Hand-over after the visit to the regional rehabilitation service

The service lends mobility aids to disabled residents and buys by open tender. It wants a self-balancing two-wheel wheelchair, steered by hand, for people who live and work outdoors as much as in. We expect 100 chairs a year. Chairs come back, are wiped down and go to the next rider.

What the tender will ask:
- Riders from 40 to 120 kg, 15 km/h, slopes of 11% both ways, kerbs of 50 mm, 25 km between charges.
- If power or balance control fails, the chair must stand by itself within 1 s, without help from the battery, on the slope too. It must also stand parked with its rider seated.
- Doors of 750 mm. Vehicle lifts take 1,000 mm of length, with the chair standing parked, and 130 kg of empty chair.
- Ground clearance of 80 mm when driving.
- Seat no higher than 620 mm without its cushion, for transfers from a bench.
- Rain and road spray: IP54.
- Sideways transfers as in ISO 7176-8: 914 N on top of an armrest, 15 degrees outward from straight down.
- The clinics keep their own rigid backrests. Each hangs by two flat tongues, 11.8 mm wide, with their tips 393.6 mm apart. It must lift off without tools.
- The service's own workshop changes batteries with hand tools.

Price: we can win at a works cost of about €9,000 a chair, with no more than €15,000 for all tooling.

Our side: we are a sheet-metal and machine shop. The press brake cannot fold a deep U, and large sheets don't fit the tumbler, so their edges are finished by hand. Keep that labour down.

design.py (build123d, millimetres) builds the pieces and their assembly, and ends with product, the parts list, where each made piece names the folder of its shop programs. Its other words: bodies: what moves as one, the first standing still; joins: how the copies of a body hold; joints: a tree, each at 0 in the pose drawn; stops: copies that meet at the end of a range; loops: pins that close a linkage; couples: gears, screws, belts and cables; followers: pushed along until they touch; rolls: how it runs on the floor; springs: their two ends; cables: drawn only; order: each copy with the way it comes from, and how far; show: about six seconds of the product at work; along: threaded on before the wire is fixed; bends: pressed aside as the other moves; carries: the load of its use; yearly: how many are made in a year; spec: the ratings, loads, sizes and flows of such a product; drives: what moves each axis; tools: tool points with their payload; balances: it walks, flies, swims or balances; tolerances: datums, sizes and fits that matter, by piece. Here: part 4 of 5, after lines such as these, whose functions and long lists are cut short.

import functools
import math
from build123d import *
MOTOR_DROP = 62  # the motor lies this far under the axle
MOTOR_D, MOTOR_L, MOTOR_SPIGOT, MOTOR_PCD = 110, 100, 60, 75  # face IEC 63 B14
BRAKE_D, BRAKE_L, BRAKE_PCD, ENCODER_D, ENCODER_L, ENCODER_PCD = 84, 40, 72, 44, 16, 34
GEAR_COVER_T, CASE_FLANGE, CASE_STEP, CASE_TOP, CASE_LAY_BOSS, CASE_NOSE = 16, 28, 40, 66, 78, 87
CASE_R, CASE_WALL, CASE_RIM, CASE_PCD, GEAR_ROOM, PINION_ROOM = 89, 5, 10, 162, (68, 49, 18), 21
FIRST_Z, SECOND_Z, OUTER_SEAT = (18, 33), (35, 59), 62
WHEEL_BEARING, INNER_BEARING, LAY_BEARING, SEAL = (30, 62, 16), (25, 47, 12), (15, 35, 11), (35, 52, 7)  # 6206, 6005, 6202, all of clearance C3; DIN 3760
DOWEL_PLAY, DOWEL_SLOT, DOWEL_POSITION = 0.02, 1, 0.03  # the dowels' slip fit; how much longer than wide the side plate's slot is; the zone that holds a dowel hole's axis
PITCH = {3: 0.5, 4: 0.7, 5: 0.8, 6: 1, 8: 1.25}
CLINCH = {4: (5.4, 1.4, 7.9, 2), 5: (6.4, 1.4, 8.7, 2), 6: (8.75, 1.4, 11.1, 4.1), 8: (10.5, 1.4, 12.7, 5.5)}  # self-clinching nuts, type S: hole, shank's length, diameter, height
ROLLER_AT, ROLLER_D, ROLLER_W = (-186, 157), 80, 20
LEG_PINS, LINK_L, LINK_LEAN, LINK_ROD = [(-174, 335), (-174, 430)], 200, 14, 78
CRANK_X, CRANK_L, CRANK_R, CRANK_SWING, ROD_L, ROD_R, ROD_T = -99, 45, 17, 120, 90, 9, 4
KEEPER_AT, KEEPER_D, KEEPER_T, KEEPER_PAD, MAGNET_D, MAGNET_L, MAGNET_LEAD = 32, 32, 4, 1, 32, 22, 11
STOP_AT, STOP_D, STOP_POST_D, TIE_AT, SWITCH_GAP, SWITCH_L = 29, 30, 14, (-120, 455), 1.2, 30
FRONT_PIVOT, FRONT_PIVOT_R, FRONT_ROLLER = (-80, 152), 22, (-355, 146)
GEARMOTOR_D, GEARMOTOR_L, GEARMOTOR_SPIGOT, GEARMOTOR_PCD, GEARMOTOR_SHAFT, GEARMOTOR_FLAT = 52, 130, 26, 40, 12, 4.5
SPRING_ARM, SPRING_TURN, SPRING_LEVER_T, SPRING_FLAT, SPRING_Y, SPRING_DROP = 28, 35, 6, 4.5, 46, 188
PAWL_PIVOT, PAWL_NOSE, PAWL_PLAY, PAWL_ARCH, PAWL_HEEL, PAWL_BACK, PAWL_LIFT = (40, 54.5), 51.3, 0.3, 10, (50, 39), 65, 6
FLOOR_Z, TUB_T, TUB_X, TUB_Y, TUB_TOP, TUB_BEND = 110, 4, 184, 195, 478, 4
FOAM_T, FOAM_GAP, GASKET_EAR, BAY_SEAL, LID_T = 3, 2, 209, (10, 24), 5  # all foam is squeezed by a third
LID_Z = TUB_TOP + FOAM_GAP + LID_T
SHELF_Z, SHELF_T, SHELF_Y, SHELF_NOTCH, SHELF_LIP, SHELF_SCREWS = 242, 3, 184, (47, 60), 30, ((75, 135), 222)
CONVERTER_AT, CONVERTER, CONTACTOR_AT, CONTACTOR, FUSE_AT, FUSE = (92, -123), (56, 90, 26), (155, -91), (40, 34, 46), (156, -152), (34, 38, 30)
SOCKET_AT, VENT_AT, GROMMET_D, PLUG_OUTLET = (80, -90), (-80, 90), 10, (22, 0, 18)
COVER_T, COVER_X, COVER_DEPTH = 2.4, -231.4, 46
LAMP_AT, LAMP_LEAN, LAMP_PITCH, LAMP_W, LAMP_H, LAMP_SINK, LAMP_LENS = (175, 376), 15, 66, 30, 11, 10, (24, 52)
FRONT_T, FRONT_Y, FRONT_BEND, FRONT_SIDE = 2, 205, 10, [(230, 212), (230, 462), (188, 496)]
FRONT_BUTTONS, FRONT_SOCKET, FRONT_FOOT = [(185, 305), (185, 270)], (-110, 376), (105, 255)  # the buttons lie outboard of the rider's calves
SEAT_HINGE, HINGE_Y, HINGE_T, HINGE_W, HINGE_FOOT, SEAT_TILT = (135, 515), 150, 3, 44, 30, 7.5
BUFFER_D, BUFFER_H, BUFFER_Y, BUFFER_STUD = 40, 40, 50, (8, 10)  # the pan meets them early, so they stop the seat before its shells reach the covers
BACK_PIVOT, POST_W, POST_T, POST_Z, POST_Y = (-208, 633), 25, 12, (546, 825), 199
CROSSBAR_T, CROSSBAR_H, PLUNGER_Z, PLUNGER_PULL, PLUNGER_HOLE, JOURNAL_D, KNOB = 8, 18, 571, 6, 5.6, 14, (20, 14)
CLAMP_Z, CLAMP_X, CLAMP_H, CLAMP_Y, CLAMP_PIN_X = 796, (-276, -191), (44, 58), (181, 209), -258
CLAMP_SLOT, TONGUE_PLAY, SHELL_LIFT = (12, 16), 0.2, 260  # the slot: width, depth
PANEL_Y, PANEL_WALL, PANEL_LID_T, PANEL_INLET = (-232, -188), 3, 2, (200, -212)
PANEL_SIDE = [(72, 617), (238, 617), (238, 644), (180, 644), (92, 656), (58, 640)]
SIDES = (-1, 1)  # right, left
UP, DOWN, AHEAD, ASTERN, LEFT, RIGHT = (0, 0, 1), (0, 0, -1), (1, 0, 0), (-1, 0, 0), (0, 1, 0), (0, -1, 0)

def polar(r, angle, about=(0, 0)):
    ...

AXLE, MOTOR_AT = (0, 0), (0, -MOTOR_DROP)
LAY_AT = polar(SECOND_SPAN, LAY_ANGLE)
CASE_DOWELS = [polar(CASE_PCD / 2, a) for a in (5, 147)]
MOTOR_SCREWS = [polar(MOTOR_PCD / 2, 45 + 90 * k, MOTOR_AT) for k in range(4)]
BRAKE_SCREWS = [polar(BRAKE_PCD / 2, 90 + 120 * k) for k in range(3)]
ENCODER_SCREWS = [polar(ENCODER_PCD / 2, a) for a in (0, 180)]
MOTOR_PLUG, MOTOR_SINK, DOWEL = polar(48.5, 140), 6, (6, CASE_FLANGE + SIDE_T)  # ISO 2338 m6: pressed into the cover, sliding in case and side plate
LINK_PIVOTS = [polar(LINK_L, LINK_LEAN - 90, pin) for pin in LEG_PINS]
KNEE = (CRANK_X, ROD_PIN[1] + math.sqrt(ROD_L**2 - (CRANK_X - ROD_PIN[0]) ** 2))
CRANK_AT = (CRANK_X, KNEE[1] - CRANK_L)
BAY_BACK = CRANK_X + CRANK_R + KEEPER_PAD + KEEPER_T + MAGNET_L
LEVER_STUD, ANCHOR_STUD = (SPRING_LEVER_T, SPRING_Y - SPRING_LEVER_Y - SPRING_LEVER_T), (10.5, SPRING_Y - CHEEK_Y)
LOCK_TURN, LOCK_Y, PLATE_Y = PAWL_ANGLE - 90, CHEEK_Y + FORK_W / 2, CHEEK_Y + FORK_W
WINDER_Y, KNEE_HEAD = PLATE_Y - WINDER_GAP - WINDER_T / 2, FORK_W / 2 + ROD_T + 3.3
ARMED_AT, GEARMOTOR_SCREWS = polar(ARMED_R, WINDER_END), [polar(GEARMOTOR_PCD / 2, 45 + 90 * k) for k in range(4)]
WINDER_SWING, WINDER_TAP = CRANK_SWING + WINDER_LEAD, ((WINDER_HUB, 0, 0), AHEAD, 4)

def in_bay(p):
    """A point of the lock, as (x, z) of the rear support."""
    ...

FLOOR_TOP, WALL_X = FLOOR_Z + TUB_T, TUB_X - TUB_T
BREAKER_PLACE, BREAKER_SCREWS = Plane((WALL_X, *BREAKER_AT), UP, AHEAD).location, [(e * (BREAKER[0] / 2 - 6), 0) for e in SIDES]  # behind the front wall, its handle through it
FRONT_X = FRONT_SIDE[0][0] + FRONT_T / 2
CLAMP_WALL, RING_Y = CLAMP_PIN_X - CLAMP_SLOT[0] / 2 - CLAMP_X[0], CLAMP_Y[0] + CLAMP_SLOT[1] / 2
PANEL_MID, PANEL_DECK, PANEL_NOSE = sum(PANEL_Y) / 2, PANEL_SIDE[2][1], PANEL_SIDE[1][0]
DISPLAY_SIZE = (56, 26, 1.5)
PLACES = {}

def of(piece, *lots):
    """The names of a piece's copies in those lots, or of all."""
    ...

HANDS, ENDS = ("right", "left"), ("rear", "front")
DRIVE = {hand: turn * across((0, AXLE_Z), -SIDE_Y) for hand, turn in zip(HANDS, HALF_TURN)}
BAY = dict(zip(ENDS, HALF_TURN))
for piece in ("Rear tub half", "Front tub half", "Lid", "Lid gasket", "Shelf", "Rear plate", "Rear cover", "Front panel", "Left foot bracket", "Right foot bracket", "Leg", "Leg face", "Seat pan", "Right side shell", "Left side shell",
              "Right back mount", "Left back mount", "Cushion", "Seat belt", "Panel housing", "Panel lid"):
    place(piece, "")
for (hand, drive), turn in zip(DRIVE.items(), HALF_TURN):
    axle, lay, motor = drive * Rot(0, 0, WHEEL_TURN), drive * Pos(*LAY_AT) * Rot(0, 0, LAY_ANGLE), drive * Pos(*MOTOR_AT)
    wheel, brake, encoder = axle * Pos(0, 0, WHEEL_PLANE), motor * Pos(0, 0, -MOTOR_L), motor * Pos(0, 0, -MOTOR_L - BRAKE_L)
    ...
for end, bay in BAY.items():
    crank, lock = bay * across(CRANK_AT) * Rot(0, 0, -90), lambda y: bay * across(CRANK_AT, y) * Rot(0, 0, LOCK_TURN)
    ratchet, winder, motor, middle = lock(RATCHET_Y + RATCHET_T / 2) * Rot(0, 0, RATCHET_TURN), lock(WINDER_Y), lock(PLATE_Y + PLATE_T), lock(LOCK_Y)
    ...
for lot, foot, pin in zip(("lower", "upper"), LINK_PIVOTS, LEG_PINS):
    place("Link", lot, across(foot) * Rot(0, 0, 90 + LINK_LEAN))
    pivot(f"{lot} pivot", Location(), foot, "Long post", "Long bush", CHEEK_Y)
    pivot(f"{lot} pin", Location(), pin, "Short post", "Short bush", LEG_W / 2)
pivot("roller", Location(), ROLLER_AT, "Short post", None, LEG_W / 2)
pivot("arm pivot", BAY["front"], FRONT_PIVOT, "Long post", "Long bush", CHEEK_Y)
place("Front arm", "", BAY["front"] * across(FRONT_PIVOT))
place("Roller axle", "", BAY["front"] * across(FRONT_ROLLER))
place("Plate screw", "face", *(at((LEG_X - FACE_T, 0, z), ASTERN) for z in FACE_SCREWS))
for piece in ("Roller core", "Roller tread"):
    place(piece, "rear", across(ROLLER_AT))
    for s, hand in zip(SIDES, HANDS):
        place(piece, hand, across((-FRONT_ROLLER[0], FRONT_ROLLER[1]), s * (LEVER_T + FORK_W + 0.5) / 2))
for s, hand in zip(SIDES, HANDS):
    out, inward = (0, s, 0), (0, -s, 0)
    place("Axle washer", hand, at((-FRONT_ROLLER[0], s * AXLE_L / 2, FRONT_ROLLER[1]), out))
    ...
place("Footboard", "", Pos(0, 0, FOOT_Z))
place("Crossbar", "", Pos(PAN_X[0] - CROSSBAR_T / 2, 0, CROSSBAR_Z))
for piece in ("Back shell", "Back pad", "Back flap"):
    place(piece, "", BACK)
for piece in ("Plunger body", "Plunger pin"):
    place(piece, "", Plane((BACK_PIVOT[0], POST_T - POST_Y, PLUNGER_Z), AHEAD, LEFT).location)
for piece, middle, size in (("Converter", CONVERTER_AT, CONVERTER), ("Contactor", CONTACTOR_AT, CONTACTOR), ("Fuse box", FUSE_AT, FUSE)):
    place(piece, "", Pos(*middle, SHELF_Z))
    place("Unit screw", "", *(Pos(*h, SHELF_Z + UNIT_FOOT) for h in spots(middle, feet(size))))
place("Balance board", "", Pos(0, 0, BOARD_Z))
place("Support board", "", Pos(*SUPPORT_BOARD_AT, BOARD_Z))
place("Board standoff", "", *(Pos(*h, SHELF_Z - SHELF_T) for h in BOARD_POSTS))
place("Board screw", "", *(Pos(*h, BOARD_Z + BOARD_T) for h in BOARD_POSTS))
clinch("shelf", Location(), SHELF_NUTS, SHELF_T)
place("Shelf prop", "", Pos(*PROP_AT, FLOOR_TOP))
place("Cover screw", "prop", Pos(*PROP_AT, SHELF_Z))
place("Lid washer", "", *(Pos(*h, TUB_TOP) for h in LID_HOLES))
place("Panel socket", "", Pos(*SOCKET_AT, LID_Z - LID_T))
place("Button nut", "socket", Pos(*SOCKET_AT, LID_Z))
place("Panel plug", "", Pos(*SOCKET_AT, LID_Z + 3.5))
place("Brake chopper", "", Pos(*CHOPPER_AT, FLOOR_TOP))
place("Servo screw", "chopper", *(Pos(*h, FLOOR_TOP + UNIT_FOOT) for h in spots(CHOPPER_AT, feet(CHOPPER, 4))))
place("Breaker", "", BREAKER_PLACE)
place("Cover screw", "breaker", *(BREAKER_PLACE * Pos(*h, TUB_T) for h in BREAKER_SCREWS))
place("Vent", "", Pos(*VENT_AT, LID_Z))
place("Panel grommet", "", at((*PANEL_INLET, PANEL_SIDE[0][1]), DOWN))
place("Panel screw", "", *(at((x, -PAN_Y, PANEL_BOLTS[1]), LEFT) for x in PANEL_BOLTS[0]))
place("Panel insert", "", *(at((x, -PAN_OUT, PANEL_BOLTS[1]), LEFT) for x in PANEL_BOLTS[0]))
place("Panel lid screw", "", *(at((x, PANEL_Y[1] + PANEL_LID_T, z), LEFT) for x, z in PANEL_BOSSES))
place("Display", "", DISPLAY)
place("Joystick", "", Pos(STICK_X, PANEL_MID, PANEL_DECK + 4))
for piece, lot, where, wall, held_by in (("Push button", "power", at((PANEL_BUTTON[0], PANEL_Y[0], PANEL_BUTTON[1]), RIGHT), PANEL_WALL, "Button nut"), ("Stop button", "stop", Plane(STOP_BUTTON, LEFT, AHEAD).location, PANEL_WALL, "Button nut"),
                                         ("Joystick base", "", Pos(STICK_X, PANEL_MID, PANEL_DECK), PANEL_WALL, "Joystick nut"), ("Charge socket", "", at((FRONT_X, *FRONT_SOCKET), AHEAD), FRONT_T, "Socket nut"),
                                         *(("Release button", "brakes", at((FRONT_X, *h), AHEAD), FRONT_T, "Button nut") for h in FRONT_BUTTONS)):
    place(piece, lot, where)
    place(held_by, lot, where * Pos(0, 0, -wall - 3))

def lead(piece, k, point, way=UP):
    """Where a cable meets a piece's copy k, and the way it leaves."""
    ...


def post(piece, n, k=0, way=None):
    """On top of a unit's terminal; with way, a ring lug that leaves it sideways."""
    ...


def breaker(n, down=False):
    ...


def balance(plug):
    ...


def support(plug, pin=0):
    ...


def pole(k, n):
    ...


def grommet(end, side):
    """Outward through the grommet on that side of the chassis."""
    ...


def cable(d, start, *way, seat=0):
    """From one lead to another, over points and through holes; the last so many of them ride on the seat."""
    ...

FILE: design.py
def cables():
    motor = lambda k: lead("Motor case", k, (*MOTOR_PLUG, -MOTOR_L - 12), DOWN)
    brake = lambda k, side: lead("Brake magnet", k, (*polar(BRAKE_D / 2, 90 + 45 * side), 7 - BRAKE_L), (side * -1, 1, 0))
    encoder = lambda k: lead("Encoder head", k, (*polar(ENCODER_D / 2, 135), -ENCODER_L / 2), (-1, 1, 0))
    gearmotor = lambda k: lead("Gearmotor case", k, (0, 2 - GEARMOTOR_D / 2, 10 - GEARMOTOR_L), RIGHT)
    magnet = lambda k: (Vector((2 * k - 1) * -BAY_BACK, 0, CRANK_AT[1] + KEEPER_AT + MAGNET_LEAD), Vector(1 - 2 * k, 0, 0))
    switch = lambda k: lead("End switch", k, (0, 0, SWITCH_L))
    coil = lead("Contactor", 0, (-CONTACTOR[0] / 2, 6, CONTACTOR[2] - 10), ASTERN)
    lamp = lambda k: lead("Tail lamp", k, (0, 0, 0), DOWN)
    button = lambda k, way: (Vector(FRONT_X - 9, *FRONT_BUTTONS[k]) + Vector(way) * 6, Vector(way))
    stick = lambda angle: lead("Joystick base", 0, (*polar(8, angle), -9), (*polar(1, angle), 0))
    display = lambda x, y: lead("Display", 0, (x, y, -DISPLAY_SIZE[2]), DOWN)
    lanyard = lambda s, hand: {"d": 1.5, "finish": "black plastic", "through": [[body, [CLAMP_X[0] + x, s * RING_Y + y, CLAMP_Z + z], list(way)] for body, x, y, z, way in (
        (f"{hand} ring pin", -12, 0, -26.2, DOWN), ("backrest", 4, 0, -66, AHEAD), ("backrest", 20, 14 * s, -CLAMP_H[0] / 2, UP))]}  # a cord from each ring to its clamp
    return [
        *map(lanyard, SIDES, HANDS),
        cable(9, post("Battery pack", 0, 0), (8, 70, 425), (24, -20, 443), (75, -69, 443), breaker(0)),  # left pack to the breaker
        cable(9, post("Battery pack", 0, 1), (12, -91, 425), (60, -88, 443), breaker(2)),  # right pack to the breaker
        cable(9, breaker(1, True), (134, -70, 372), (160, -90, 335), post("Contactor", 0)),  # breaker to contactor, a cable for each pack
        cable(9, breaker(3, True), (135, -92, 368), (144, -99, 325), post("Contactor", 3)),
        cable(9, post("Contactor", 1, 0, LEFT), (142, -48, 265), (115, -45, 215), (60, -38, 205), (0, -30, 208), (-60, -55, 205), (-108, -104, 188), post("Servo drive", 0, 0)),  # contactor to the right drive
        cable(9, post("Contactor", 2, 0, LEFT), (162, -48, 262), (130, -45, 200), (62, -38, 188), (38, -5, 188), (42, 40, 195), (66, 68, 201), (108, 104, 188), post("Servo drive", 0, 1)),  # contactor to the left drive
        cable(5, post("Brake chopper", 0), (128, -172, 195), (Vector(128, -189.5, 240), Vector(UP)), (128, -165, 278), (120, -110, 293), post("Contactor", 1, 0, ASTERN)),  # brake chopper, on the drives' side of the contactor
        cable(9, post("Servo drive", 1, 0), (-81, -134, 206), (-82, -121, 223), (-81, -85, 235), (-62, -67, 232), (-44, -68, 214), motor(0)),  # right motor
        cable(9, post("Servo drive", 1, 1), (87, 137, 192), (81, 128, 206), (60, 109, 224), (-39, 62, 229), (10, 15, 217), motor(1)),  # left motor
        cable(3, post("Battery pack", 1, 0), (-5, 55, 395), (15, 30, 340), balance("left pack")),  # the packs' management boards
        cable(3, post("Battery pack", 1, 1), (14, -55, 395), (25, -25, 340), balance("right pack")),
        cable(5, balance("panel"), (15, -46, 290), (36, -48, 360), (44, -96, 405), (52, -106, 435), lead("Panel socket", 0, (0, 0, -12), DOWN)),  # to the socket in the lid
        cable(5, lead("Panel plug", 0, PLUG_OUTLET, AHEAD), (160, -92, 512), (212, -120, 520), (222, -165, 540), (214, -195, 575), (Vector(*PANEL_INLET, PANEL_SIDE[0][1]), Vector(UP)), (184, PANEL_INLET[1], 633), (152, PANEL_MID, 633), display(-2, 0), seat=6),  # control panel
        cable(4, post("Contactor", 0, 0, RIGHT), (165, -128, 295), post("Fuse box", 0)),  # fuse box, on the packs' side of the contactor
        cable(4, post("Fuse box", 1), (128, -147, 297), post("Converter", 0)),  # converter
        cable(4, post("Fuse box", 2), (152, -170, 320), (152, -175, 362), grommet(1, -1), (205, -160, 376), (Vector(FRONT_X - 16, FRONT_SOCKET[0] - 10, FRONT_SOCKET[1]), Vector(RIGHT))),  # charge socket
        cable(3, post("Fuse box", 3), (135, -166, 304), (75, -140, 300), (45, -60, 292), balance("charging")),  # the socket's inhibit core
        cable(4, post("Converter", 1), (55, -72, 300), (15, -25, 305), (-48, 40, 300), support("charger")),  # charge for the lead blocks
        cable(3, pole(0, 0), (47, -120, 460), (30, -80, 415), (-10, -20, 372), (-36, 42, 310), (-72, 64, 284), support("lead blocks", -2)),  # lead blocks, plus
        cable(3, pole(1, 1), (-47, 120, 412), (-50, 95, 385), (-56, 80, 320), (-82, 76, 290), support("lead blocks", 2)),  # lead blocks, minus
        cable(3, pole(0, 1), (48, -116, 445), (60, -106, 415), (95, -107, 407), breaker(5)),  # the two blocks lie in series through the breaker's third pole
        cable(3, pole(1, 0), (-44, 120, 464), (0, 20, 462), (60, -100, 458), (100, -107, 445), breaker(4)),
        cable(4, post("Servo drive", 2, 0), (-53, -64, 188), encoder(0)),  # right encoder and Hall sensors
        cable(4, post("Servo drive", 2, 1), (45, 61, 195), encoder(1)),  # left encoder and Hall sensors
        cable(4, balance("right servo"), (-43, -46, 272), (-54, -57, 223), (-73, -89, 194), post("Servo drive", 3, 0)),  # CAN to the right drive
        cable(4, balance("left servo"), (46, 39, 274), (52, 71, 205), post("Servo drive", 3, 1)),  # CAN to the left drive
        cable(5, balance("link"), (-28, 46, 274), (-71, 54, 272), (-108, 66, 274), support("link")),  # 24 V, CAN and the stop loop between the boards
        cable(4, support("right brake"), (-134, 65, 271), (-55, 35, 229), (-42, -52, 219), brake(0, 1)),  # right brake
        cable(4, support("left brake"), (-116, 64, 274), (-88, 56, 246), brake(1, -1)),  # left brake
        cable(5, support("rear motor"), gearmotor(0)),  # rear support motor
        cable(5, support("front motor"), (-81, 157, 274), (-31, 60, 294), (29, -45, 302), (86, -145, 302), gearmotor(1)),  # front support motor
        cable(3, support("rear magnet"), (-130, 155, 290), (-55, 95, 302), (-33, 48, 330), (-33, 8, 375), magnet(0)),  # rear holding magnet
        cable(3, support("front magnet"), (-127, 161, 275), (-50, 81, 323), (36, 7, 376), magnet(1)),  # front holding magnet
        cable(3, support("rear up"), (-140, 82, 292), (-60, 66, 290), (-36, 20, 305), (-38, -35, 350), (-60, -64, 386), (-88, -68, 390), switch(0)),  # end switches
        cable(3, support("rear armed"), (-140, 98, 295), (-92, 98, 303), switch(1)),
        cable(3, support("front up"), (-140, 108, 290), (-60, 72, 292), (-25, 48, 305), (15, 42, 328), (50, 55, 380), (86, 70, 391), switch(2)),
        cable(3, support("front armed"), (-140, 120, 290), (-90, 102, 292), (-34, 42, 297), (14, -25, 306), (45, -80, 305), (66, -98, 305), switch(3)),
        cable(3, support("contactor"), (-153, 146, 273), (-60, 65, 287), (37, -17, 299), (100, -76, 286), coil),  # contactor coil
        cable(4, support("buttons"), (-145, 150, 290), (-72, 180, 298), (-46, 186, 345), (0, 180, 390), (133, 175, 384), grommet(1, 1), (212, 182, 350), button(0, UP)),  # brake release buttons
        cable(3, button(0, DOWN), button(1, UP)),
        cable(4, balance("right lamp"), (-36, -28, 284), (-66, -73, 388), (-160, -170, 377), grommet(-1, -1), lamp(0)),  # tail lamps
        cable(4, balance("left lamp"), (-45, 45, 288), (-75, 105, 295), (-140, 152, 308), (-153, 172, 358), grommet(-1, 1), lamp(1)),
        cable(2, stick(0), lead("Stop button", 0, (0, 0, -11), DOWN), seat=2),  # inside the panel: stop switch, joystick, power button
        cable(3, stick(210), (178, PANEL_MID - 11, 636), (156, PANEL_MID - 9, 635), display(5, -7), seat=4),
        cable(2, stick(150), (150, PANEL_MID + 8, 632), (112, PANEL_MID + 6, 638), lead("Push button", 0, (0, 0, -12), DOWN), seat=4),
    ]


# ---------------------------------------------------------------- pieces
def made(folder, material, finish, *threads):
    return {"folder": folder, "material": material, "finish": finish, **({"threads": list(threads)} if threads else {})}


def unit(name, material, finish, grams, *threads, **more):
    return {"bought": name, "material": material, "finish": finish, "grams": grams, **({"threads": list(threads)} if threads else {}), **more}


def stainless(name):
    return {"bought": name, "material": "stainless steel", "finish": "stainless steel"}


def thread(d, start, way, length, pitch=None, male=False):
    return {"male": male, "d": d, "pitch": pitch or PITCH[d], "from": list(start), "to": list(Vector(start) + Vector(way) * length)}


REAR_STANDOFF, FRONT_STANDOFF = -COVER_X - LAMP_SINK - COVER_T - TUB_X, FRONT_X - FRONT_T - TUB_X
WHEEL = "cast scooter wheel MT 3.50 x 12 with a bright lip, and its tyre 120/70-12"
MOTOR = "brushless servo motor 48 V 1.5 kW, 4 N m rated, 11 N m peak, 3600 rpm, with Hall sensors"
BRAKE = "spring-applied holding brake 24 V 20 W, 6 N m"
ENCODER = "magnetic kit encoder 5 V, 4096 counts"
GEARMOTOR = "geared DC motor 24 V 60 W, 50:1, 7 N m, 60 rpm"
ROLLER = "polyurethane roller 80 x 20, plain bore 10"
JOYSTICK = "Hall joystick 5 V, two axes, sprung to its middle"
BACKREST = "rigid wheelchair backrest with pad, cover and mounts"
PLUNGER = "sprung latch M8x1, bevelled pin 5 that is kept from turning"
RING_PLUNGER = "sprung index plunger M8x1, pin 5, with pull ring"
PIECES = {
    "Rear tub half": made("rear_tub_half", "structural steel S355", "black paint"),
    "Front tub half": made("front_tub_half", "structural steel S355", "black paint"),
    "Side plate": made("side_plate", "structural steel S355", "black paint"),
    "Slot filler": made("slot_filler", "structural steel S355", "black paint"),
    "Lid": made("lid", "structural steel S355", "black paint", thread(12, (*VENT_AT, LID_Z), DOWN, LID_T, 1.5)),
    "Lid gasket": made("lid_gasket", "foam", "black rubber"),
    "Shelf": made("shelf", "structural steel S355", "zinc steel"),
    "Rear plate": made("rear_plate", "structural steel S355", "black paint"),
    "Block strap": made("block_strap", "structural steel S355", "zinc steel"),
    "Front panel": made("front_panel", "aluminium 5052-H32", "black paint"),
    "Left foot bracket": made("left_foot_bracket", "structural steel S355", "black paint"),
    "Right foot bracket": made("right_foot_bracket", "structural steel S355", "black paint"),
    "Footboard": made("footboard", "oak", "oak"),
    "Wheel arch": made("wheel_arch", "ABS", "#55585c plastic"),
    "Rear cover": made("rear_cover", "ABS", "#26262a plastic"),
    "Right side shell": made("right_side_shell", "ABS", "#26262a plastic"),
    "Left side shell": made("left_side_shell", "ABS", "#26262a plastic"),
    "Gear cover": made("gear_cover", "aluminium 6061-T6", "aluminium"),
    "Gear case": made("gear_case", "aluminium 6061-T6", "black anodised aluminium"),
    "Wheel shaft": made("wheel_shaft", "alloy steel 42CrMo4", "blackened steel"),
    "Output gear": made("output_gear", "case-hardening steel 16MnCr5", "steel"),
    "Layshaft": made("layshaft", "case-hardening steel 16MnCr5", "steel"),
    "First gear": made("first_gear", "case-hardening steel 16MnCr5", "steel"),
    "Motor pinion": made("motor_pinion", "case-hardening steel 16MnCr5", "steel"),
    "Motor cheek": made("motor_cheek", "structural steel S355", "black paint"),
    "Flange gasket": made("flange_gasket", "rubber", "black rubber"),
    "Plain cheek": made("plain_cheek", "structural steel S355", "black paint"),
    "Crank": made("crank", "aluminium 7075-T6", "aluminium"),
    "Crank shaft": made("crank_shaft", "alloy steel 42CrMo4", "nickel"),
    "Ratchet": made("ratchet", "alloy steel 42CrMo4", "blackened steel"),
    "Pawl": made("pawl", "alloy steel 42CrMo4", "blackened steel"),
    "Pawl spring": made("pawl_spring", "spring steel", "zinc steel"),
    "Spring seat": made("spring_seat", "aluminium 6061-T6", "aluminium"),
    "Winder": made("winder", "alloy steel 42CrMo4", "blackened steel"),
    "Motor plate": made("motor_plate", "structural steel S355", "zinc steel"),
    "Keeper": made("keeper", "free-cutting steel 11SMnPb30", "zinc steel"),
    "Rod plate": made("rod_plate", "stainless steel 304", "stainless steel"),
    "Spring lever": made("spring_lever", "stainless steel 304", "stainless steel", thread(6, (*polar(SPRING_ARM, 180 + SPRING_TURN), 0), UP, SPRING_LEVER_T)),
    "Lever stud": made("lever_stud", "stainless steel 303", "stainless steel", thread(6, (0, 0, 0), DOWN, LEVER_STUD[0], male=True)),
    "Anchor stud": made("anchor_stud", "stainless steel 303", "stainless steel", thread(6, (0, 0, 0), DOWN, ANCHOR_STUD[0], male=True)),
    "Support spring": made("support_spring", "spring steel", "zinc steel"),
    "Short post": made("short_post", "stainless steel 303", "stainless steel"),
    "Long post": made("long_post", "stainless steel 303", "stainless steel"),
    "Roller axle": made("roller_axle", "stainless steel 303", "stainless steel"),
    "Short bush": made("short_bush", "phosphor bronze", "bronze"),
    "Long bush": made("long_bush", "phosphor bronze", "bronze"),
    "Link": made("link", "aluminium 7075-T6", "aluminium"),
    "Leg": made("leg", "aluminium 6061-T6", "aluminium"),
    "Leg face": made("leg_face", "aluminium 5052-H32", "#26262a paint"),
    "Front arm": made("front_arm", "aluminium 6061-T6", "aluminium"),
    "Seat pan": made("seat_pan", "aluminium 5052-H32", "black paint"),
    "Hinge lug": made("hinge_lug", "aluminium 6061-T6", "aluminium"),
    "Hinge angle": made("hinge_angle", "stainless steel 304", "stainless steel"),
    "Armrest bracket": made("armrest_bracket", "stainless steel 304", "stainless steel"),
    "Armrest": made("armrest", "oak", "oak"),
    "Back post": made("back_post", "aluminium 6061-T6", "black paint"),
    "Crossbar": made("crossbar", "aluminium 6061-T6", "black paint"),
    "Back clamp": made("back_clamp", "aluminium 6061-T6", "black paint"),
    "Back pin": made("back_pin", "stainless steel 303", "stainless steel"),
    "Panel housing": made("panel_housing", "PA12", "black plastic"),
    "Panel lid": made("panel_lid", "ABS", "black plastic"),
    "Balance board": made("balance_board", "FR4", "green"),
    "Support board": made("support_board", "FR4", "green"),
    "Stop post": made("stop_post", "stainless steel 303", "stainless steel"),
    "Tyre": unit(WHEEL, "rubber", "black rubber", 3400),
    "Rim": unit(WHEEL, "aluminium", "black paint", 3170),
    "Trim ring": unit(WHEEL, "aluminium", "aluminium", 80),
    "Wheel bearing inner ring": unit("ball bearing 6206-2RS", "steel", "steel", 70),
    "Wheel bearing outer ring": unit("ball bearing 6206-2RS", "steel", "steel", 130),
    "Shaft seal": unit("radial shaft seal DIN 3760 35x52x7", "rubber NBR", "black rubber", 14),
    "Wheel key": unit("parallel key DIN 6885 A 8x7x28", "steel", "steel", 12),
    "Layshaft key": unit("parallel key DIN 6885 A 6x6x14", "steel", "steel", 4),
    "Cover shim": unit("shim ring DIN 988 37x47, from a set 1.1 to 1.7 thick", "steel", "steel", 7),
    "Layshaft wave washer": unit("wave washer for a bearing 35, 3 high when free, 100 N at 1.5", "spring steel", "blackened steel", 1.5),
    "End cap": unit("sealing cap 28x4", "rubber NBR", "black rubber", 4),
    "Circlip": unit("circlip DIN 471 28x1.5", "spring steel", "blackened steel", 3, flexible=True),
    "Motor case": unit(MOTOR, "aluminium", "black paint", 3900, *(thread(5, (x, y + MOTOR_DROP, 0), DOWN, 12) for x, y in MOTOR_SCREWS), *(thread(4, (*h, -MOTOR_L), UP, 12) for h in BRAKE_SCREWS)),
    "Motor rotor": unit(MOTOR, "steel", "steel", 1200),
    "Brake magnet": unit(BRAKE, "steel", "zinc steel", 1000, *(thread(3, (*h, -BRAKE_L), UP, 8) for h in ENCODER_SCREWS)),
    "Brake disc": unit(BRAKE, "steel", "steel", 90),
    "Encoder head": unit(ENCODER, "PBT-GF30", "black plastic", 35),
    "Encoder disc": unit(ENCODER, "aluminium", "aluminium", 8),
    "Gearmotor case": unit(GEARMOTOR, "steel", "black paint", 1150, *(thread(5, (*h, 0), DOWN, 10) for h in GEARMOTOR_SCREWS)),
    "Gearmotor shaft": unit(GEARMOTOR, "steel", "steel", 40),
    "Holding magnet": unit("holding electromagnet 32 x 22, 24 V 3.6 W, 230 N", "steel", "zinc steel", 110, thread(4, (0, 0, 0), UP, 10)),
    "End switch": unit("inductive proximity switch M8x1, 24 V, 3 mm", "stainless steel", "stainless steel", 12, thread(8, (0, 0, 0), UP, SWITCH_L, 1, True)),
    "Motor bush": unit("flanged plain bush 22x25x11.5, PTFE on bronze", "bronze", "bronze", 14),
    "Shaft bush": unit("flanged plain bush 16x18x12, PTFE on bronze", "bronze", "bronze", 7),
    "Stop sleeve": unit("polyurethane buffer sleeve 14x30x20, 95 Shore A", "TPU", "#b4642d plastic", 13),
    "Lever washer": unit("washer ISO 7093 M5", "stainless steel", "stainless steel", 1.4),
    "Axle washer": unit("washer ISO 7093 M6", "stainless steel", "stainless steel", 2.8),
    "Roller core": unit(ROLLER, "PA6", "#20303a plastic", 36),
    "Roller tread": unit(ROLLER, "TPU", "#b4642d plastic", 58),
    "Servo drive": unit("servo drive 80 V, 40 A rated, 100 A peak, CAN, with timed safe stop 1", "aluminium", "aluminium", 400),
    "Brake chopper": unit("brake chopper 80 V with its resistor 1.5 ohm, on at 60 V: 2.4 kW peak, 60 kJ, 200 W on a steel floor, with thermal switch", "aluminium", "aluminium", 750),
    "Battery pack": unit("lithium-ion pack 51.8 V 17 Ah, 60 A, 100 A for 10 s, with management board on CAN, protection and thermistor", "ABS", "#23406e plastic", 4900),
    "Lead block": unit("sealed lead-acid battery 12 V 5 Ah", "ABS", "dark grey plastic", 1650),
    "Converter": unit("DC converter and lead charger, 36 to 75 V in, 27 V 5 A out, with remote switch", "aluminium", "aluminium", 300),
    "Contactor": unit("contactor 80 V 100 A, 200 A for 3 min, with precharge and 1 s drop-out delay, coil 24 V", "PBT-GF30", "black plastic", 190),
    "Fuse box": unit("fuse box 80 V with two self-resetting breakers of 10 A", "PA6-GF30", "black plastic", 80),
    "Breaker": unit("three-pole battery switch and circuit breaker 80 V, 80 A, 80 A and 10 A, with sealing boot", "PBT-GF30", "black plastic", 290, *(thread(4, (*h, 0), DOWN, 8) for h in BREAKER_SCREWS)),
    "Panel socket": unit("panel socket M12, 8 poles, 30 V 2 A, IP67", "brass", "nickel", 18, thread(12, (0, 0, 0), UP, LID_T + 11, 1, True)),
    "Panel plug": unit("angled plug M12, 8 poles, 30 V 2 A, IP67, with coupling nut", "PA6", "black plastic", 16, thread(12, (0, 0, 0), UP, 7.5, 1)),
    "Shelf shim": unit("slotted shim 20x20, from a set 0.5 to 3 thick", "stainless steel", "stainless steel", 5),
    "Grommet": unit("sealing grommet 4x10x4", "rubber EPDM", "black rubber", 0.8),
    "Panel grommet": unit("strain relief grommet 5x10x3", "rubber EPDM", "black rubber", 0.7),
    "Blanking plug": unit("blanking plug 6", "rubber EPDM", "black rubber", 0.2),
    "Vent": unit("membrane vent M12x1.5, IP67", "PA6", "black plastic", 3, thread(12, (0, 0, 0), DOWN, LID_T + 1, 1.5, True)),
    "Bay seal": unit("closed-cell EPDM foam seal 10x24, self-adhesive", "foam", "black rubber", 10),
    "Cheek seal": unit("closed-cell EPDM foam seal 3x7, self-adhesive", "foam", "black rubber", 1),
    "Block pad": unit("foam pad 40x80x3, self-adhesive", "foam", "black rubber", 1.2),
    "Keeper pad": unit("rubber washer 4.3x12x1", "rubber EPDM", "black rubber", 0.1),
    "Lid washer": unit("washer DIN 7349 M5, bonded to the lid", "stainless steel", "stainless steel", 2.4),
    "Shelf prop": unit("hexagon standoff M4x125", "stainless steel", "stainless steel", 40, thread(4, (0, 0, 0), DOWN, 6, male=True), thread(4, (0, 0, SHELF_Z - SHELF_T - FLOOR_TOP), DOWN, 12)),
    "Clinch nut M4": unit("self-clinching nut M4", "steel", "zinc steel", 0.7, thread(4, (0, 0, -CLINCH[4][1]), UP, CLINCH[4][1] + CLINCH[4][3])),
    "Clinch nut M5": unit("self-clinching nut M5", "steel", "zinc steel", 1, thread(5, (0, 0, -CLINCH[5][1]), UP, CLINCH[5][1] + CLINCH[5][3])),
    "Clinch nut M6": unit("self-clinching nut M6", "steel", "zinc steel", 2.1, thread(6, (0, 0, -CLINCH[6][1]), UP, CLINCH[6][1] + CLINCH[6][3])),
    "Clinch nut M8": unit("self-clinching nut M8", "steel", "zinc steel", 4.1, thread(8, (0, 0, -CLINCH[8][1]), UP, CLINCH[8][1] + CLINCH[8][3])),
    "Rear standoff": unit("hexagon standoff M4x35", "stainless steel", "stainless steel", 11, thread(4, (0, 0, 0), DOWN, 6, male=True), thread(4, (0, 0, REAR_STANDOFF), DOWN, 12)),
    "Front standoff": unit("hexagon standoff M4x45", "stainless steel", "stainless steel", 14, thread(4, (0, 0, 0), DOWN, 6, male=True), thread(4, (0, 0, FRONT_STANDOFF), DOWN, 12)),
    "Arch spacer": unit("spacer sleeve 5.3x12x11", "PA6", "black plastic", 1.2),
    "Tail lamp": unit("LED tail lamp 24 V 1 W", "PC", "#c0181e plastic", 30),
    "Push button": unit("push button M12 24 V, IP65", "stainless steel", "stainless steel", 10, thread(12, (0, 0, 0), DOWN, 12, 1, True)),
    "Release button": unit("push button M12 24 V 2 A, two poles, IP65, sunk in a guard collar", "stainless steel", "stainless steel", 22, thread(12, (0, 0, 0), DOWN, 12, 1, True)),
    "Stop button": unit("emergency stop switch M12 24 V, pull to reset", "PA6", "#c0181e plastic", 14, thread(12, (0, 0, 0), DOWN, 11, 1, True)),
    "Button nut": unit("panel nut M12x1", "brass", "nickel", 1.4, thread(12, (0, 0, 0), UP, 3, 1)),
    "Charge socket": unit("charge socket M20 80 V 10 A, with inhibit pin and cap", "PA6", "black plastic", 25, thread(20, (0, 0, 0), DOWN, 20, 1, True)),
    "Switch nut": unit("lock nut M8x1", "stainless steel", "stainless steel", 2.5, thread(8, (0, 0, 0), UP, 4, 1)),
    "Socket nut": unit("panel nut M20x1", "brass", "nickel", 5, thread(20, (0, 0, 0), UP, 3, 1)),
    "Joystick base": unit(JOYSTICK, "PA6", "black plastic", 20, thread(16, (0, 0, 0), DOWN, 11, 1, True)),
    "Joystick": unit(JOYSTICK, "PA6", "black plastic", 12),
    "Joystick nut": unit("panel nut M16x1", "brass", "nickel", 3, thread(16, (0, 0, 0), UP, 3, 1)),
    "Display": unit("LED display module 5 V, with beeper", "PC", "#101418 plastic", 6),
    "Damper": unit("tube damper 63 mm, stroke 43 mm, 12 J, co-polyester elastomer", "TPE", "black rubber", 51),
    "Buffer": unit("rubber buffer 40 x 40, 55 Shore A, with M8 stud", "rubber", "black rubber", 78, thread(BUFFER_STUD[0], (0, 0, 0), DOWN, BUFFER_STUD[1], male=True)),
    "Back shell": unit(BACKREST, "aluminium", "#2c2e30 paint", 820),
    "Back pad": unit(BACKREST, "foam", "#1c1c1e fabric", 480),
    "Back flap": unit(BACKREST, "fabric", "#343a42 fabric", 130),
    "Right back mount": unit(BACKREST, "aluminium", "black paint", 160),
    "Left back mount": unit(BACKREST, "aluminium", "black paint", 160),
    "Ring pin body": unit(RING_PLUNGER, "stainless steel", "stainless steel", 8, thread(8, (0, 0, 0), DOWN, CLAMP_WALL, 1, True)),
    "Ring pin": unit(RING_PLUNGER, "stainless steel", "stainless steel", 11),
    "Plunger body": unit(PLUNGER, "steel", "blackened steel", 8, thread(8, (0, 0, 0), DOWN, POST_T, 1, True)),
    "Plunger pin": unit(PLUNGER, "steel", "blackened steel", 10),
    "Cushion": unit("seat cushion, foam in a fabric cover", "foam", "#1c1c1e fabric", 750),
    "Seat belt": unit("lap belt 38 mm with buckle and steel end tabs", "webbing", "#1c1c1e fabric", 160),
    "Case screw": stainless("ISO4762 M6x25"),
    "Motor screw": stainless("ISO4762 M5x20"),
    "Brake screw": stainless("ISO4762 M4x50"),
    "Encoder screw": stainless("ISO4762 M3x20"),
    "Drive screw": stainless("ISO4762 M8x40"),
    "Foot screw": stainless("ISO4762 M8x30"),
    "Wheel screw": stainless("ISO4762 M8x25"),
    "Arch screw": stainless("ISO7380 M5x30"),
    "Sheet screw": stainless("ISO7380 M5x10"),
    "Shelf screw": stainless("ISO7380 M5x12"),
    "Hinge screw": stainless("ISO7380 M5x8"),
    "Lid screw": stainless("ISO7380 M5x16"),
    "Unit screw": stainless("ISO4762 M4x10"),
    "Servo screw": stainless("ISO4762 M4x8"),
    "Post screw": stainless("ISO7380 M6x12"),
    "Wall screw": stainless("ISO7380 M6x12"),
    "Long wall screw": stainless("ISO7380 M6x14"),
    "Belt screw": stainless("ISO7380 M6x16"),
    "Plate screw": stainless("ISO7380 M4x6"),
    "Lamp screw": stainless("ISO7380 M4x16"),
    "Cover screw": stainless("ISO7380 M4x10"),
    "Shell screw": stainless("ISO7380 M4x6"),
    "Panel screw": stainless("ISO7380 M4x10"),
    "Set screw": {"bought": "ISO4026 M4x5"},
    "Keeper screw": stainless("ISO10642 M4x16"),
    "Lug screw": stainless("ISO10642 M5x16"),
    "Gearmotor screw": stainless("ISO10642 M5x12"),
    "Damper screw": stainless("ISO4762 M5x12"),
    "Footboard screw": stainless("WOOD 4x20"),
    "Armrest screw": stainless("WOOD 5x30"),
    "Bracket screw": stainless("ISO7380 M8x25"),
    "Crossbar screw": stainless("ISO7380 M5x30"),
    "Clamp screw": stainless("ISO4762 M6x16"),
    "Board screw": stainless("ISO7380 M3x6"),
    "Panel lid screw": stainless("TAPPING 2.9x9.5"),
    "Lock nut": stainless("ISO7040 M6"),
    "Back nut": stainless("ISO7040 M8"),
    "Bracket nut": stainless("ISO7040 M8"),
    "Dowel": {"bought": "ISO2338 6x32"},
    "Dog": {"bought": "ISO2338 6x16"},
    "Board standoff": {"bought": "STANDOFF M3x8"},
    "Panel insert": {"bought": "INSERT M4x6"},
    "Cover bearing inner ring": {"bought": "BEARING 6005"},
    "Cover bearing outer ring": {"bought": "BEARING 6005"},
    "Layshaft bearing inner ring": {"bought": "BEARING 6202"},
    "Layshaft bearing outer ring": {"bought": "BEARING 6202"},
}


# ---------------------------------------------------------------- what moves as one, and what holds it
TUB = ["Rear tub half-1", "Front tub half-1"]


def every(pieces, *lots):
    return [name for piece in pieces.split(", ") for name in of(piece, *lots)]


def posted(*lots):
    """The posts of those pivots with their screws."""
    return every("Short post, Long post", *lots) + of("Post screw", *(f"{lot} {side}" for lot in lots for side in HANDS))


def bushes(*lots):
    return every("Short bush, Long bush", *lots)


def nuts(*lots):
    return every(", ".join(f"Clinch nut M{d}" for d in CLINCH), *lots)


def bodies():
    found = {"chassis": TUB}
    for hand in HANDS:
        found[f"{hand} wheel"] = every("Wheel shaft, Wheel key, Output gear, Circlip, Wheel bearing inner ring, Cover bearing inner ring, Rim, Trim ring, Tyre, Wheel screw", hand)
        found[f"{hand} layshaft"] = every("Layshaft, Layshaft key, First gear, Layshaft bearing inner ring", hand, f"{hand} cover", f"{hand} case")
        found[f"{hand} rotor"] = every("Motor rotor, Motor pinion, Set screw, Brake disc, Encoder disc", hand)
        found[f"{hand} roller"] = every("Roller core, Roller tread", hand)
    for end in ENDS:
        found[f"{end} crank"] = (every("Crank shaft, Crank, Ratchet, Keeper pad, Keeper, Keeper screw, Spring lever, Lever washer, Sheet screw, Lever stud", end)
                                 + of("Set screw", f"{end} crank", f"{end} ratchet") + bushes(f"{end} knee"))
        found[f"{end} winder"] = every("Gearmotor shaft, Winder, Dog", end) + of("Set screw", f"{end} winder")
        found[f"{end} pawl"] = of("Pawl", end) + bushes(f"{end} pawl")
        found[f"{end} rod"] = of("Rod plate", f"{end} right", f"{end} left") + posted(f"{end} knee", f"{end} rod")
    found["upper link"] = of("Link", "upper") + bushes("upper pivot", "upper pin", "rear rod")
    found["lower link"] = of("Link", "lower") + bushes("lower pivot", "lower pin")
    found["leg"] = every("Leg, Leg face") + of("Plate screw", "face") + posted("upper pin", "lower pin", "roller")
    found["rear roller"] = every("Roller core, Roller tread", "rear")
    found["front arm"] = every("Front arm, Roller axle, Axle washer") + of("Post screw", "axle right", "axle left") + bushes("arm pivot", "front rod")
    found["seat"] = (every("Seat pan, Hinge lug, Lug screw, Right side shell, Left side shell, Shell screw, Armrest, Armrest bracket, Armrest screw, Bracket screw, Bracket nut, Back pin, Back nut, Cushion, Seat belt, Belt screw, "
                           "Panel housing, Panel grommet, Panel lid, Panel screw, Panel insert, Panel lid screw, Display, Stop button, Joystick base, Joystick nut")
                     + every("Push button, Button nut", "power", "stop") + of("Lock nut", "right belt", "left belt") + bushes("right hinge", "left hinge"))
    found["backrest"] = every("Back post, Crossbar, Crossbar screw, Back clamp, Clamp screw, Ring pin body, Plunger body")
    found["back shell"] = every("Back shell, Back pad, Back flap, Right back mount, Left back mount")
    found.update({f"{hand} ring pin": of("Ring pin", hand) for hand in HANDS})
    found["plunger"], found["joystick"] = ["Plunger pin-1"], ["Joystick-1"]
    return found


def joins():
    found = [[*TUB, "weld"], *([plate, half, "weld"] for plate in of("Side plate") for half in TUB)]  # MAG: a butt seam across the floor, fillets inside
    found += [[filler, of("Side plate", hand)[0], "weld"] for hand in HANDS for filler in of("Slot filler", hand)]
    pressed = lambda parts, into: found.extend([part, into[0], "press"] for part in parts)
    stuck = lambda parts, onto: found.extend([part, onto[0], "glue"] for part in parts)  # self-adhesive
    for hand in HANDS:
        pressed(of("Dowel", hand), of("Gear cover", hand))
        pressed(every("Wheel bearing outer ring, Shaft seal, End cap", hand) + of("Layshaft bearing outer ring", f"{hand} case"), of("Gear case", hand))
        pressed(every("Wheel bearing inner ring, Cover bearing inner ring, Output gear", hand), of("Wheel shaft", hand))
        pressed(of("Layshaft bearing inner ring", f"{hand} cover", f"{hand} case") + of("First gear", hand), of("Layshaft", hand))
        pressed(every("Motor pinion, Brake disc, Encoder disc", hand), of("Motor rotor", hand))
        pressed(nuts(f"{hand} side", f"{hand} ear"), of("Side plate", hand))
        pressed(nuts(f"{hand} strap"), of("Block strap", hand))
        stuck(of("Block pad", hand), of("Lead block", hand))
        pressed(bushes(f"{hand} hinge"), of("Hinge lug", hand))
    for end, half in zip(ENDS, TUB):
        pressed(nuts(f"{end} wall"), [half])
        stuck(of("Bay seal", end), [half])
        stuck(of("Cheek seal", end), of("Motor cheek", end))
        for side, piece in zip(HANDS, ("Plain cheek", "Motor cheek")):
            pressed(nuts(f"{end} {side} cheek") + of("Blanking plug", f"{end} {side}"), of(piece, end))
            stuck(of("Flange gasket", f"{end} {side}"), of(piece, end))
        pressed(bushes(f"{end} knee"), of("Crank", end))
        pressed(of("Shaft bush", end), of("Plain cheek", end))
        pressed(of("Motor bush", end), of("Motor cheek", end))
        pressed(bushes(f"{end} pawl"), of("Pawl", end))
        pressed(of("Dog", end), of("Winder", end))
        pressed(of("Stop sleeve", end), of("Stop post", f"{end} stop"))
    pressed(bushes("upper pivot", "upper pin", "rear rod"), of("Link", "upper"))
    pressed(bushes("lower pivot", "lower pin"), of("Link", "lower"))
    pressed(bushes("arm pivot", "front rod") + of("Roller axle"), of("Front arm"))
    pressed(of("Board standoff") + nuts("shelf", "rear lip", "front lip"), of("Shelf"))
    pressed(of("Panel insert"), of("Panel housing"))  # melted in with a hot tip
    stuck(every("Lid gasket, Lid washer"), of("Lid"))
    stuck(of("Display"), of("Panel housing"))
    return found + [["Cushion-1", "Seat pan-1", "rests"]]  # hook-and-loop tape keeps it there


def dowelled(face, seat, dowels):
    """A half of the gear housing, whose dowel holes are reamed in the set-up that bores its bearing seats. face: a point on the joint face; seat, dowels: heights in those holes."""
    return {"general": "ISO 2768-mK", "datums": [[*face, GEAR_COVER_T], [*AXLE, seat], [*CASE_DOWELS[0], dowels]],
            "features": [{"at": [*hole, dowels], "size": "H7", "position": DOWEL_POSITION, "ra": 0.8} for hole in CASE_DOWELS]}


def tolerances():
    face = polar(CASE_PCD / 2, 65)
    return {"Gear cover": dowelled(face, GEAR_COVER_T - INNER_BEARING[2] / 2, GEAR_COVER_T / 2), "Gear case": dowelled(face, OUTER_SEAT + WHEEL_BEARING[2] / 2, (GEAR_COVER_T + CASE_FLANGE) / 2)}


def hinge(name, on, moves, where, way=LEFT, **more):
    return {"name": name, "type": "hinge", "on": on, "moves": moves, "at": list(where), "axis": list(way), **more}


def slide(name, on, moves, where, way, travel, **more):
    return {**hinge(name, on, moves, where, way, range=[0, travel], **more), "type": "slide"}


def spot(end, p, y=0):
    return list((BAY[end] * Pos(p[0], y, p[1])).position)

def joints():
    found = []
    for hand, drive in DRIVE.items():
        found += [hinge(f"{hand} {part}", "chassis", f"{hand} {part}", (drive * Pos(*p, z)).position) for part, p, z in (("wheel", AXLE, OUTER_SEAT), ("layshaft", LAY_AT, OUTER_SEAT), ("rotor", MOTOR_AT, 0))]
    for end, down, back in zip(ENDS, (RIGHT, LEFT), (LEFT, RIGHT)):  # the spring throws a support down until the floor stops it, and the pawl holds it wherever that is
        found += [hinge(f"{end} support", "chassis", f"{end} crank", spot(end, CRANK_AT), down, range=[0, CRANK_SWING], holds_by=every("Pawl, Ratchet", end)),
                  hinge(f"{end} knee", f"{end} crank", f"{end} rod", spot(end, KNEE), down),
                  hinge(f"{end} winder", "chassis", f"{end} winder", spot(end, CRANK_AT, WINDER_Y), back, range=[0, WINDER_SWING]),
                  hinge(f"{end} pawl", "chassis", f"{end} pawl", spot(end, in_bay(PAWL_PIVOT), LOCK_Y), back, range=[0, PAWL_LIFT])]
    found += [slide(f"{hand} ring pin", "backrest", f"{hand} ring pin", PLACES["Ring pin"][hand][0].position, ASTERN, PLUNGER_PULL, holds_by="hand") for hand in HANDS]  # their own springs push them home
    return found + [
        hinge("upper link", "chassis", "upper link", spot("rear", LINK_PIVOTS[1]), RIGHT), hinge("lower link", "chassis", "lower link", spot("rear", LINK_PIVOTS[0]), RIGHT),
        hinge("leg", "upper link", "leg", spot("rear", LEG_PINS[1])), hinge("rear roller", "leg", "rear roller", spot("rear", ROLLER_AT)), hinge("front arm", "chassis", "front arm", spot("front", FRONT_PIVOT)),
        *(hinge(f"{hand} roller", "front arm", f"{hand} roller", PLACES["Roller core"][hand][0].position) for hand in HANDS),
        hinge("seat springing", "chassis", "seat", spot("rear", SEAT_HINGE), RIGHT, range=[0, SEAT_TILT], holds_by=["Damper-1", "Seat pan-1"]),  # 36 of the dampers' 43 mm; all four carry it
        hinge("backrest fold", "seat", "backrest", spot("rear", BACK_PIVOT), range=[0, 90], after={"back lock": PLUNGER_PULL}, holds_by=["Plunger pin-1", "Seat pan-1"]),
        slide("back lock", "backrest", "plunger", PLACES["Plunger pin"][""][0].position, LEFT, PLUNGER_PULL, holds_by="hand"),  # its own spring pushes it home
        slide("back shell", "backrest", "back shell", (CLAMP_PIN_X, -RING_Y, CLAMP_Z), UP, SHELL_LIFT, comes_out=True, after={f"{hand} ring pin": PLUNGER_PULL for hand in HANDS}, holds_by=["Ring pin-1", "Right back mount-1"]),
        hinge("joystick", "seat", "joystick", PLACES["Joystick"][""][0].position, range=[-15, 15], holds_by="hand")]  # it also leans sideways, and its own spring centres it


# ---------------------------------------------------------------- order of assembly
def put(names, way=None, travel=60, **more):
    return {"put": names, **({"from": list(way), "travel": travel} if way else {}), **more}


def group(name, *steps):
    return {"group": name, "steps": list(steps)}


def drive_steps(hand):
    out = tuple(DRIVE[hand].z_axis.direction)
    inward, one = tuple(-v for v in out), lambda pieces, lot=hand: every(pieces, lot)
    radial = lambda piece: PLACES[piece][hand][0].x_axis.direction
    rings = lambda name: f"{name} bearing inner ring, {name} bearing outer ring"
    return [
        group(f"{hand} motor", put(one("Motor case, Motor rotor")), put(one("Motor pinion"), out), put(one("Set screw"), PLACES["Set screw"][hand][0].z_axis.direction, 15)),  # the pinion goes on warm, the shaft propped on its tail
        group(f"{hand} motor side", put(one("Gear cover")), put(one("Cover shim, Layshaft wave washer, Dowel"), out), put([f"@{hand} motor"], inward),
              put(one("Motor screw"), out), put(one("Brake magnet, Brake disc"), inward, 70), put(one("Brake screw"), inward, 80), put(one("Encoder head, Encoder disc"), inward), put(one("Encoder screw"), inward)),
        group(f"{hand} layshaft", put(one("Layshaft")), put(one("Layshaft key"), radial("Layshaft key"), 30), put(one("First gear"), inward), put(one(rings("Layshaft"), f"{hand} cover"), inward)),
        group(f"{hand} drive", put(one("Gear case")), put(one(rings("Wheel")), inward, 80), put(one(rings("Layshaft"), f"{hand} case"), inward, 80), put(one("Shaft seal"), out), put(one("Wheel shaft"), out, 110),
              put(one("Wheel key"), path=[list(radial("Wheel key") * 8), list(Vector(inward) * 80)]), put(one("Output gear"), inward, 80), put(one("Circlip"), inward), put(one(rings("Cover")), inward),
              put([f"@{hand} layshaft"], inward, 90), put(one("End cap"), out, 8), put([f"@{hand} motor side"], inward), put(one("Case screw"), out, 100)),  # filled with grease; the motor side slides on by hand
        put([f"@{hand} drive"], out, 220), put(one("Drive screw, Foot screw"), out, 120)]  # flange sealant on both faces of the gear cover is not drawn


def support_steps(end):
    turn = lambda way: tuple((BAY[end] * Pos(*way)).position)
    right, left, one = turn(RIGHT), turn(LEFT), lambda pieces, lot=end: every(pieces, lot)
    screws = lambda side, *lots: put(of("Post screw", *(f"{lot} {side}" for lot in lots)), right if side == "right" else left, 30)
    eyes = lambda *lots: [put(bushes(*lots), right), put(every("Short post, Long post", *lots), right)]
    tighten = lambda lot: put(of("Set screw", f"{end} {lot}"), PLACES["Set screw"][f"{end} {lot}"][0].z_axis.direction, 10)
    fitted = lambda side, way: [put(nuts(f"{end} {side} cheek"), turn(AHEAD), 15), put(of("Blanking plug", f"{end} {side}"), way, 15), put(of("Flange gasket", f"{end} {side}"), turn(ASTERN), 15)]
    steps = [group(f"{end} crank", put(one("Crank")), *eyes(f"{end} knee"), put(one("Keeper pad"), turn(AHEAD), 20), put(one("Keeper"), turn(AHEAD), 20),
                   put(one("Keeper screw"), turn(AHEAD), 30)),  # on its pad the keeper tilts, and lies flat on the magnet
             group(f"{end} cheek", put(one("Plain cheek")), *fitted("right", right), put(one("Shaft bush, Anchor stud") + of("End switch", f"{end} up"), right), put(of("Switch nut", f"{end} up"), right), put(one("Lock nut"), left)),
             group(f"{end} shaft", put(one("Crank shaft")), put(one("Ratchet"), left), tighten("ratchet")),
             group(f"{end} pawl", put(one("Pawl")), *eyes(f"{end} pawl")),
             group(f"{end} spring seat", put(one("Spring seat")), put(one("Pawl spring"), -PLACES["Pawl spring"][end][0].z_axis.direction, 15)),
             group(f"{end} winder", put(one("Winder")), put(one("Dog"), right)),
             group(f"{end} gearmotor", put(one("Motor plate")), put(one("Gearmotor case, Gearmotor shaft") + of("End switch", f"{end} armed"), left), put(one("Gearmotor screw"), right), put(of("Switch nut", f"{end} armed"), left),
                   put([f"@{end} winder"], right), tighten("winder")),
             group(f"{end} stop", put(of("Stop post", f"{end} stop")), put(one("Stop sleeve"), right))]
    if end == "rear":
        pivots = ["upper pivot", "lower pivot"]
        steps += [group("upper link", put(of("Link", "upper")), *eyes("upper pivot", "upper pin", "rear rod")), group("lower link", put(of("Link", "lower")), *eyes("lower pivot", "lower pin")),
                  group("rear roller", put(one("Roller core, Roller tread")), put(of("Short post", "roller"), right))]
        start = [put(["Leg-1"]), put(["@lower link"], AHEAD), put(["@upper link"], AHEAD), put(["@rear roller"], ASTERN), *(screws(side, "upper pin", "lower pin", "roller") for side in HANDS)]
    else:
        pivots = ["arm pivot"]
        start = [put(["Front arm-1"]), *eyes("arm pivot", "front rod"), put(["Roller axle-1"], right)]
        for hand, way in zip(HANDS, (RIGHT, LEFT)):
            start += [put(one("Roller core, Roller tread", hand), way), put(of("Axle washer", hand), way), put(of("Post screw", f"axle {hand}"), way)]
    held = [*pivots, f"{end} stop", f"{end} tie"]
    return steps + [
        group(f"{end} linkage", *start, put(one("Rod plate", f"{end} left"), left), put([f"@{end} crank"], right), put(one("Rod plate", f"{end} right"), right), *(screws(side, f"{end} knee", f"{end} rod") for side in HANDS)),
        group(f"{end} support", put(one("Motor cheek")), *fitted("left", left), put(one("Cheek seal"), turn(ASTERN), 15),
              put(one("Motor bush") + [f"@{end} pawl"] + of("Short post", f"{end} plate"), left), put([f"@{end} spring seat"], PLACES["Pawl spring"][end][0].z_axis.direction, 15), screws("right", f"{end} lock"),
              put([f"@{end} linkage"], right, 90), put([f"@{end} stop"], right), put(of("Long post", f"{end} tie"), right), screws("left", *held), put([f"@{end} shaft"], left, 90), tighten("crank"),
              put(one("Holding magnet"), UP, 140), put(of("Cover screw", f"{end} magnet"), turn(AHEAD), 30), put([f"@{end} cheek"], right), screws("right", *held),  # the shaft lines up both bushes before these are tightened
              put(one("Spring lever"), right), put(one("Lever washer"), right), put(one("Sheet screw"), right), put(one("Lever stud"), right), put(one("Support spring"), right),
              put([f"@{end} gearmotor"], left), screws("left", f"{end} lock")),  # ratchet, pawl and winder are greased
        put([f"@{end} support"], UP, 420), put(of("Wall screw", f"{end} bay"), turn(ASTERN), 30)]


def seat_steps():
    steps = []
    for hand, out in zip(HANDS, (RIGHT, LEFT)):
        steps += [group(f"{hand} hinge", put(of("Hinge lug", hand)), put(bushes(f"{hand} hinge"), out), put(of("Short post", f"{hand} hinge"), out),
                        *(step for side, way in zip(HANDS, (RIGHT, LEFT)) for step in (put(of("Hinge angle", f"{hand} {side}"), way), put(of("Post screw", f"{hand} hinge {side}"), way)))),
                  put([f"@{hand} hinge"], UP)]
    steps += [put(of("Hinge screw"), UP), put(every("Damper, Buffer"), UP), put(of("Damper screw"), UP, 80), put(["Seat pan-1"], UP), put(of("Lug screw"), UP),
              group("back frame", put(["Crossbar-1"]), put(of("Back post"), ASTERN), put(of("Crossbar screw"), ASTERN)), put(["@back frame"], ASTERN), put(every("Plunger body, Plunger pin"), LEFT, 30),
              group("panel", put(["Panel housing-1"]), put(of("Panel insert"), LEFT), put(of("Panel grommet"), DOWN, 15), put(["Display-1"], UP), put(of("Push button", "power"), RIGHT), put(of("Button nut", "power"), LEFT),
                    put(["Stop button-1"], AHEAD), put(of("Button nut", "stop"), path=[[-10, 0, 0], [0, 50, 0]]), put(every("Joystick base, Joystick"), UP), put(["Joystick nut-1"], path=[[0, 0, -9], [0, 50, 0]]),
                    put(["Panel lid-1"], LEFT), put(of("Panel lid screw"), LEFT)), put(["Seat belt-1"], UP)]  # the bead of sealant under the panel's lid is not drawn
    for hand, out, inward in zip(HANDS, (RIGHT, LEFT), (LEFT, RIGHT)):
        steps += [put(of("Back pin", hand), inward), put(of("Back nut", hand), out), put(of("Belt screw", hand), inward), put(of("Lock nut", f"{hand} belt"), out),
                  put([f"{hand.title()} side shell-1"], out), put(of("Shell screw", hand), out, 100)]
    steps += [put(["@panel"], UP), put(of("Panel screw"), LEFT)]
    for hand, out, inward in zip(HANDS, (RIGHT, LEFT), (LEFT, RIGHT)):
        steps += [group(f"{hand} armrest", put(of("Armrest bracket", hand)), put(of("Armrest", hand), UP), put(of("Armrest screw", hand), DOWN)), put([f"@{hand} armrest"], out, 120),
                  put(of("Bracket screw", hand), inward),
                  *(put([name], path=[list(Vector(out) * 14.5), [0, 0, rise], list(Vector(out) * 120)]) for name, rise in zip(of("Bracket nut", hand), (35, 10)))]  # through the loop
    steps += [step for hand, out in zip(HANDS, (RIGHT, LEFT)) for step in (put(of("Back clamp", hand), out), put(of("Clamp screw", hand), out))]
    steps += [put(every("Back shell, Back pad, Back flap, Right back mount, Left back mount"), UP, SHELL_LIFT), *(put(every("Ring pin body, Ring pin", hand), ASTERN) for hand in HANDS), put(["Cushion-1"], AHEAD, 420),
              put(["Panel plug-1"], path=[[0, 0, 12], [200, 0, 0]])]
    return steps


def order():
    """Every screw in metal that has no lock nut goes in with medium threadlocker, which also seals it; wheel and drive screws are A4-80."""
    # The clinch nuts of tub and side plates are listed before the welding, but go in after the coat
    steps = [group(f"{end} half", put([half]), put(nuts(f"{end} wall"), inward, 15)) for end, half, inward in zip(ENDS, TUB, (AHEAD, ASTERN))]
    steps += [group(f"{hand} side", put(of("Side plate", hand)), put(of("Slot filler", hand), UP, 20), put(nuts(f"{hand} side"), inward, 15), put(nuts(f"{hand} ear"), DOWN, 15)) for hand, inward in zip(HANDS, (LEFT, RIGHT))]
    steps += [put(["@rear half"]), put(["@front half"], AHEAD), put(["@right side"], RIGHT), put(["@left side"], LEFT), *drive_steps("right"), *drive_steps("left"), put(every("Bay seal, Shelf prop, Brake chopper"), UP, 400), put(of("Servo screw", "chopper"), UP, 400),
             group("shelf", put(["Shelf-1"]), put(of("Board standoff") + nuts("shelf"), DOWN), put(nuts("rear lip"), AHEAD, 15), put(nuts("front lip"), ASTERN, 15)),
             put(["@shelf"], UP, 300), put(of("Shelf screw", "rear shelf"), ASTERN), put(of("Shelf screw", "front shelf"), AHEAD), put(of("Shelf shim"), UP, 260), put(of("Cover screw", "prop"), UP, 260),
             put(every("Servo drive, Balance board, Support board, Converter, Contactor, Fuse box"), UP, 400), put(every("Servo screw, Board screw, Unit screw", ""), UP, 400), *support_steps("rear"), *support_steps("front"),
             put(["Breaker-1"], path=[[-20, 0, 0], [0, 0, 100]]), put(of("Cover screw", "breaker"), AHEAD),
             *(step for hand, inward, out in zip(HANDS, (LEFT, RIGHT), (RIGHT, LEFT)) for step in (
                 group(f"{hand} strap", put(of("Block strap", hand)), put(nuts(f"{hand} strap"), inward, 15)), group(f"{hand} block", put(of("Lead block", hand)), put(of("Block pad", hand), inward, 20), put([f"@{hand} strap"], inward, 90)),
                 put([f"@{hand} block"], UP, 120), put(of("Cover screw", f"{hand} strap"), out))),  # sealant under these heads is not drawn
             put(of("Battery pack"), UP, 260), put(of("Shelf screw", "pack"), UP, 260), put(of("Grommet", "rear") + of("Rear standoff"), ASTERN), put(of("Grommet", "front") + of("Front standoff"), AHEAD),
             group("lid", put(["Lid-1"]), put(every("Lid gasket, Lid washer, Panel socket"), DOWN), put(["Vent-1"] + of("Button nut", "socket"), UP)), put(["@lid"], UP),
             put(every("Lid screw, Arch spacer"), UP), put(of("Wheel arch"), UP, 200), put(of("Arch screw"), UP),
             put(["Rear plate-1"], ASTERN, 80), put(every("Wall screw, Plate screw", "rear plate"), ASTERN), put(["Leg face-1"], ASTERN), put(of("Plate screw", "face"), ASTERN),
             put(["Rear cover-1"], ASTERN, 80), put(of("Tail lamp"), ASTERN), put(of("Lamp screw"), ASTERN),
             group("front panel", put(["Front panel-1"]), put(every("Release button, Charge socket"), AHEAD), put(of("Button nut", "brakes") + ["Socket nut-1"], ASTERN)),
             put(["@front panel"], AHEAD), put(of("Cover screw", "front") + of("Wall screw", "spare row"), AHEAD),
             group("footboard", put(["Footboard-1"]), put(every("Left foot bracket, Right foot bracket"), DOWN), put(of("Footboard screw"), DOWN)), put(["@footboard"], AHEAD, 250), put(of("Long wall screw", "foot"), AHEAD, 30)]
    for hand, out in zip(HANDS, (RIGHT, LEFT)):
        steps += [put(every("Rim, Trim ring, Tyre", hand), out, 160), put(of("Wheel screw", hand), out)]
    return steps + seat_steps()
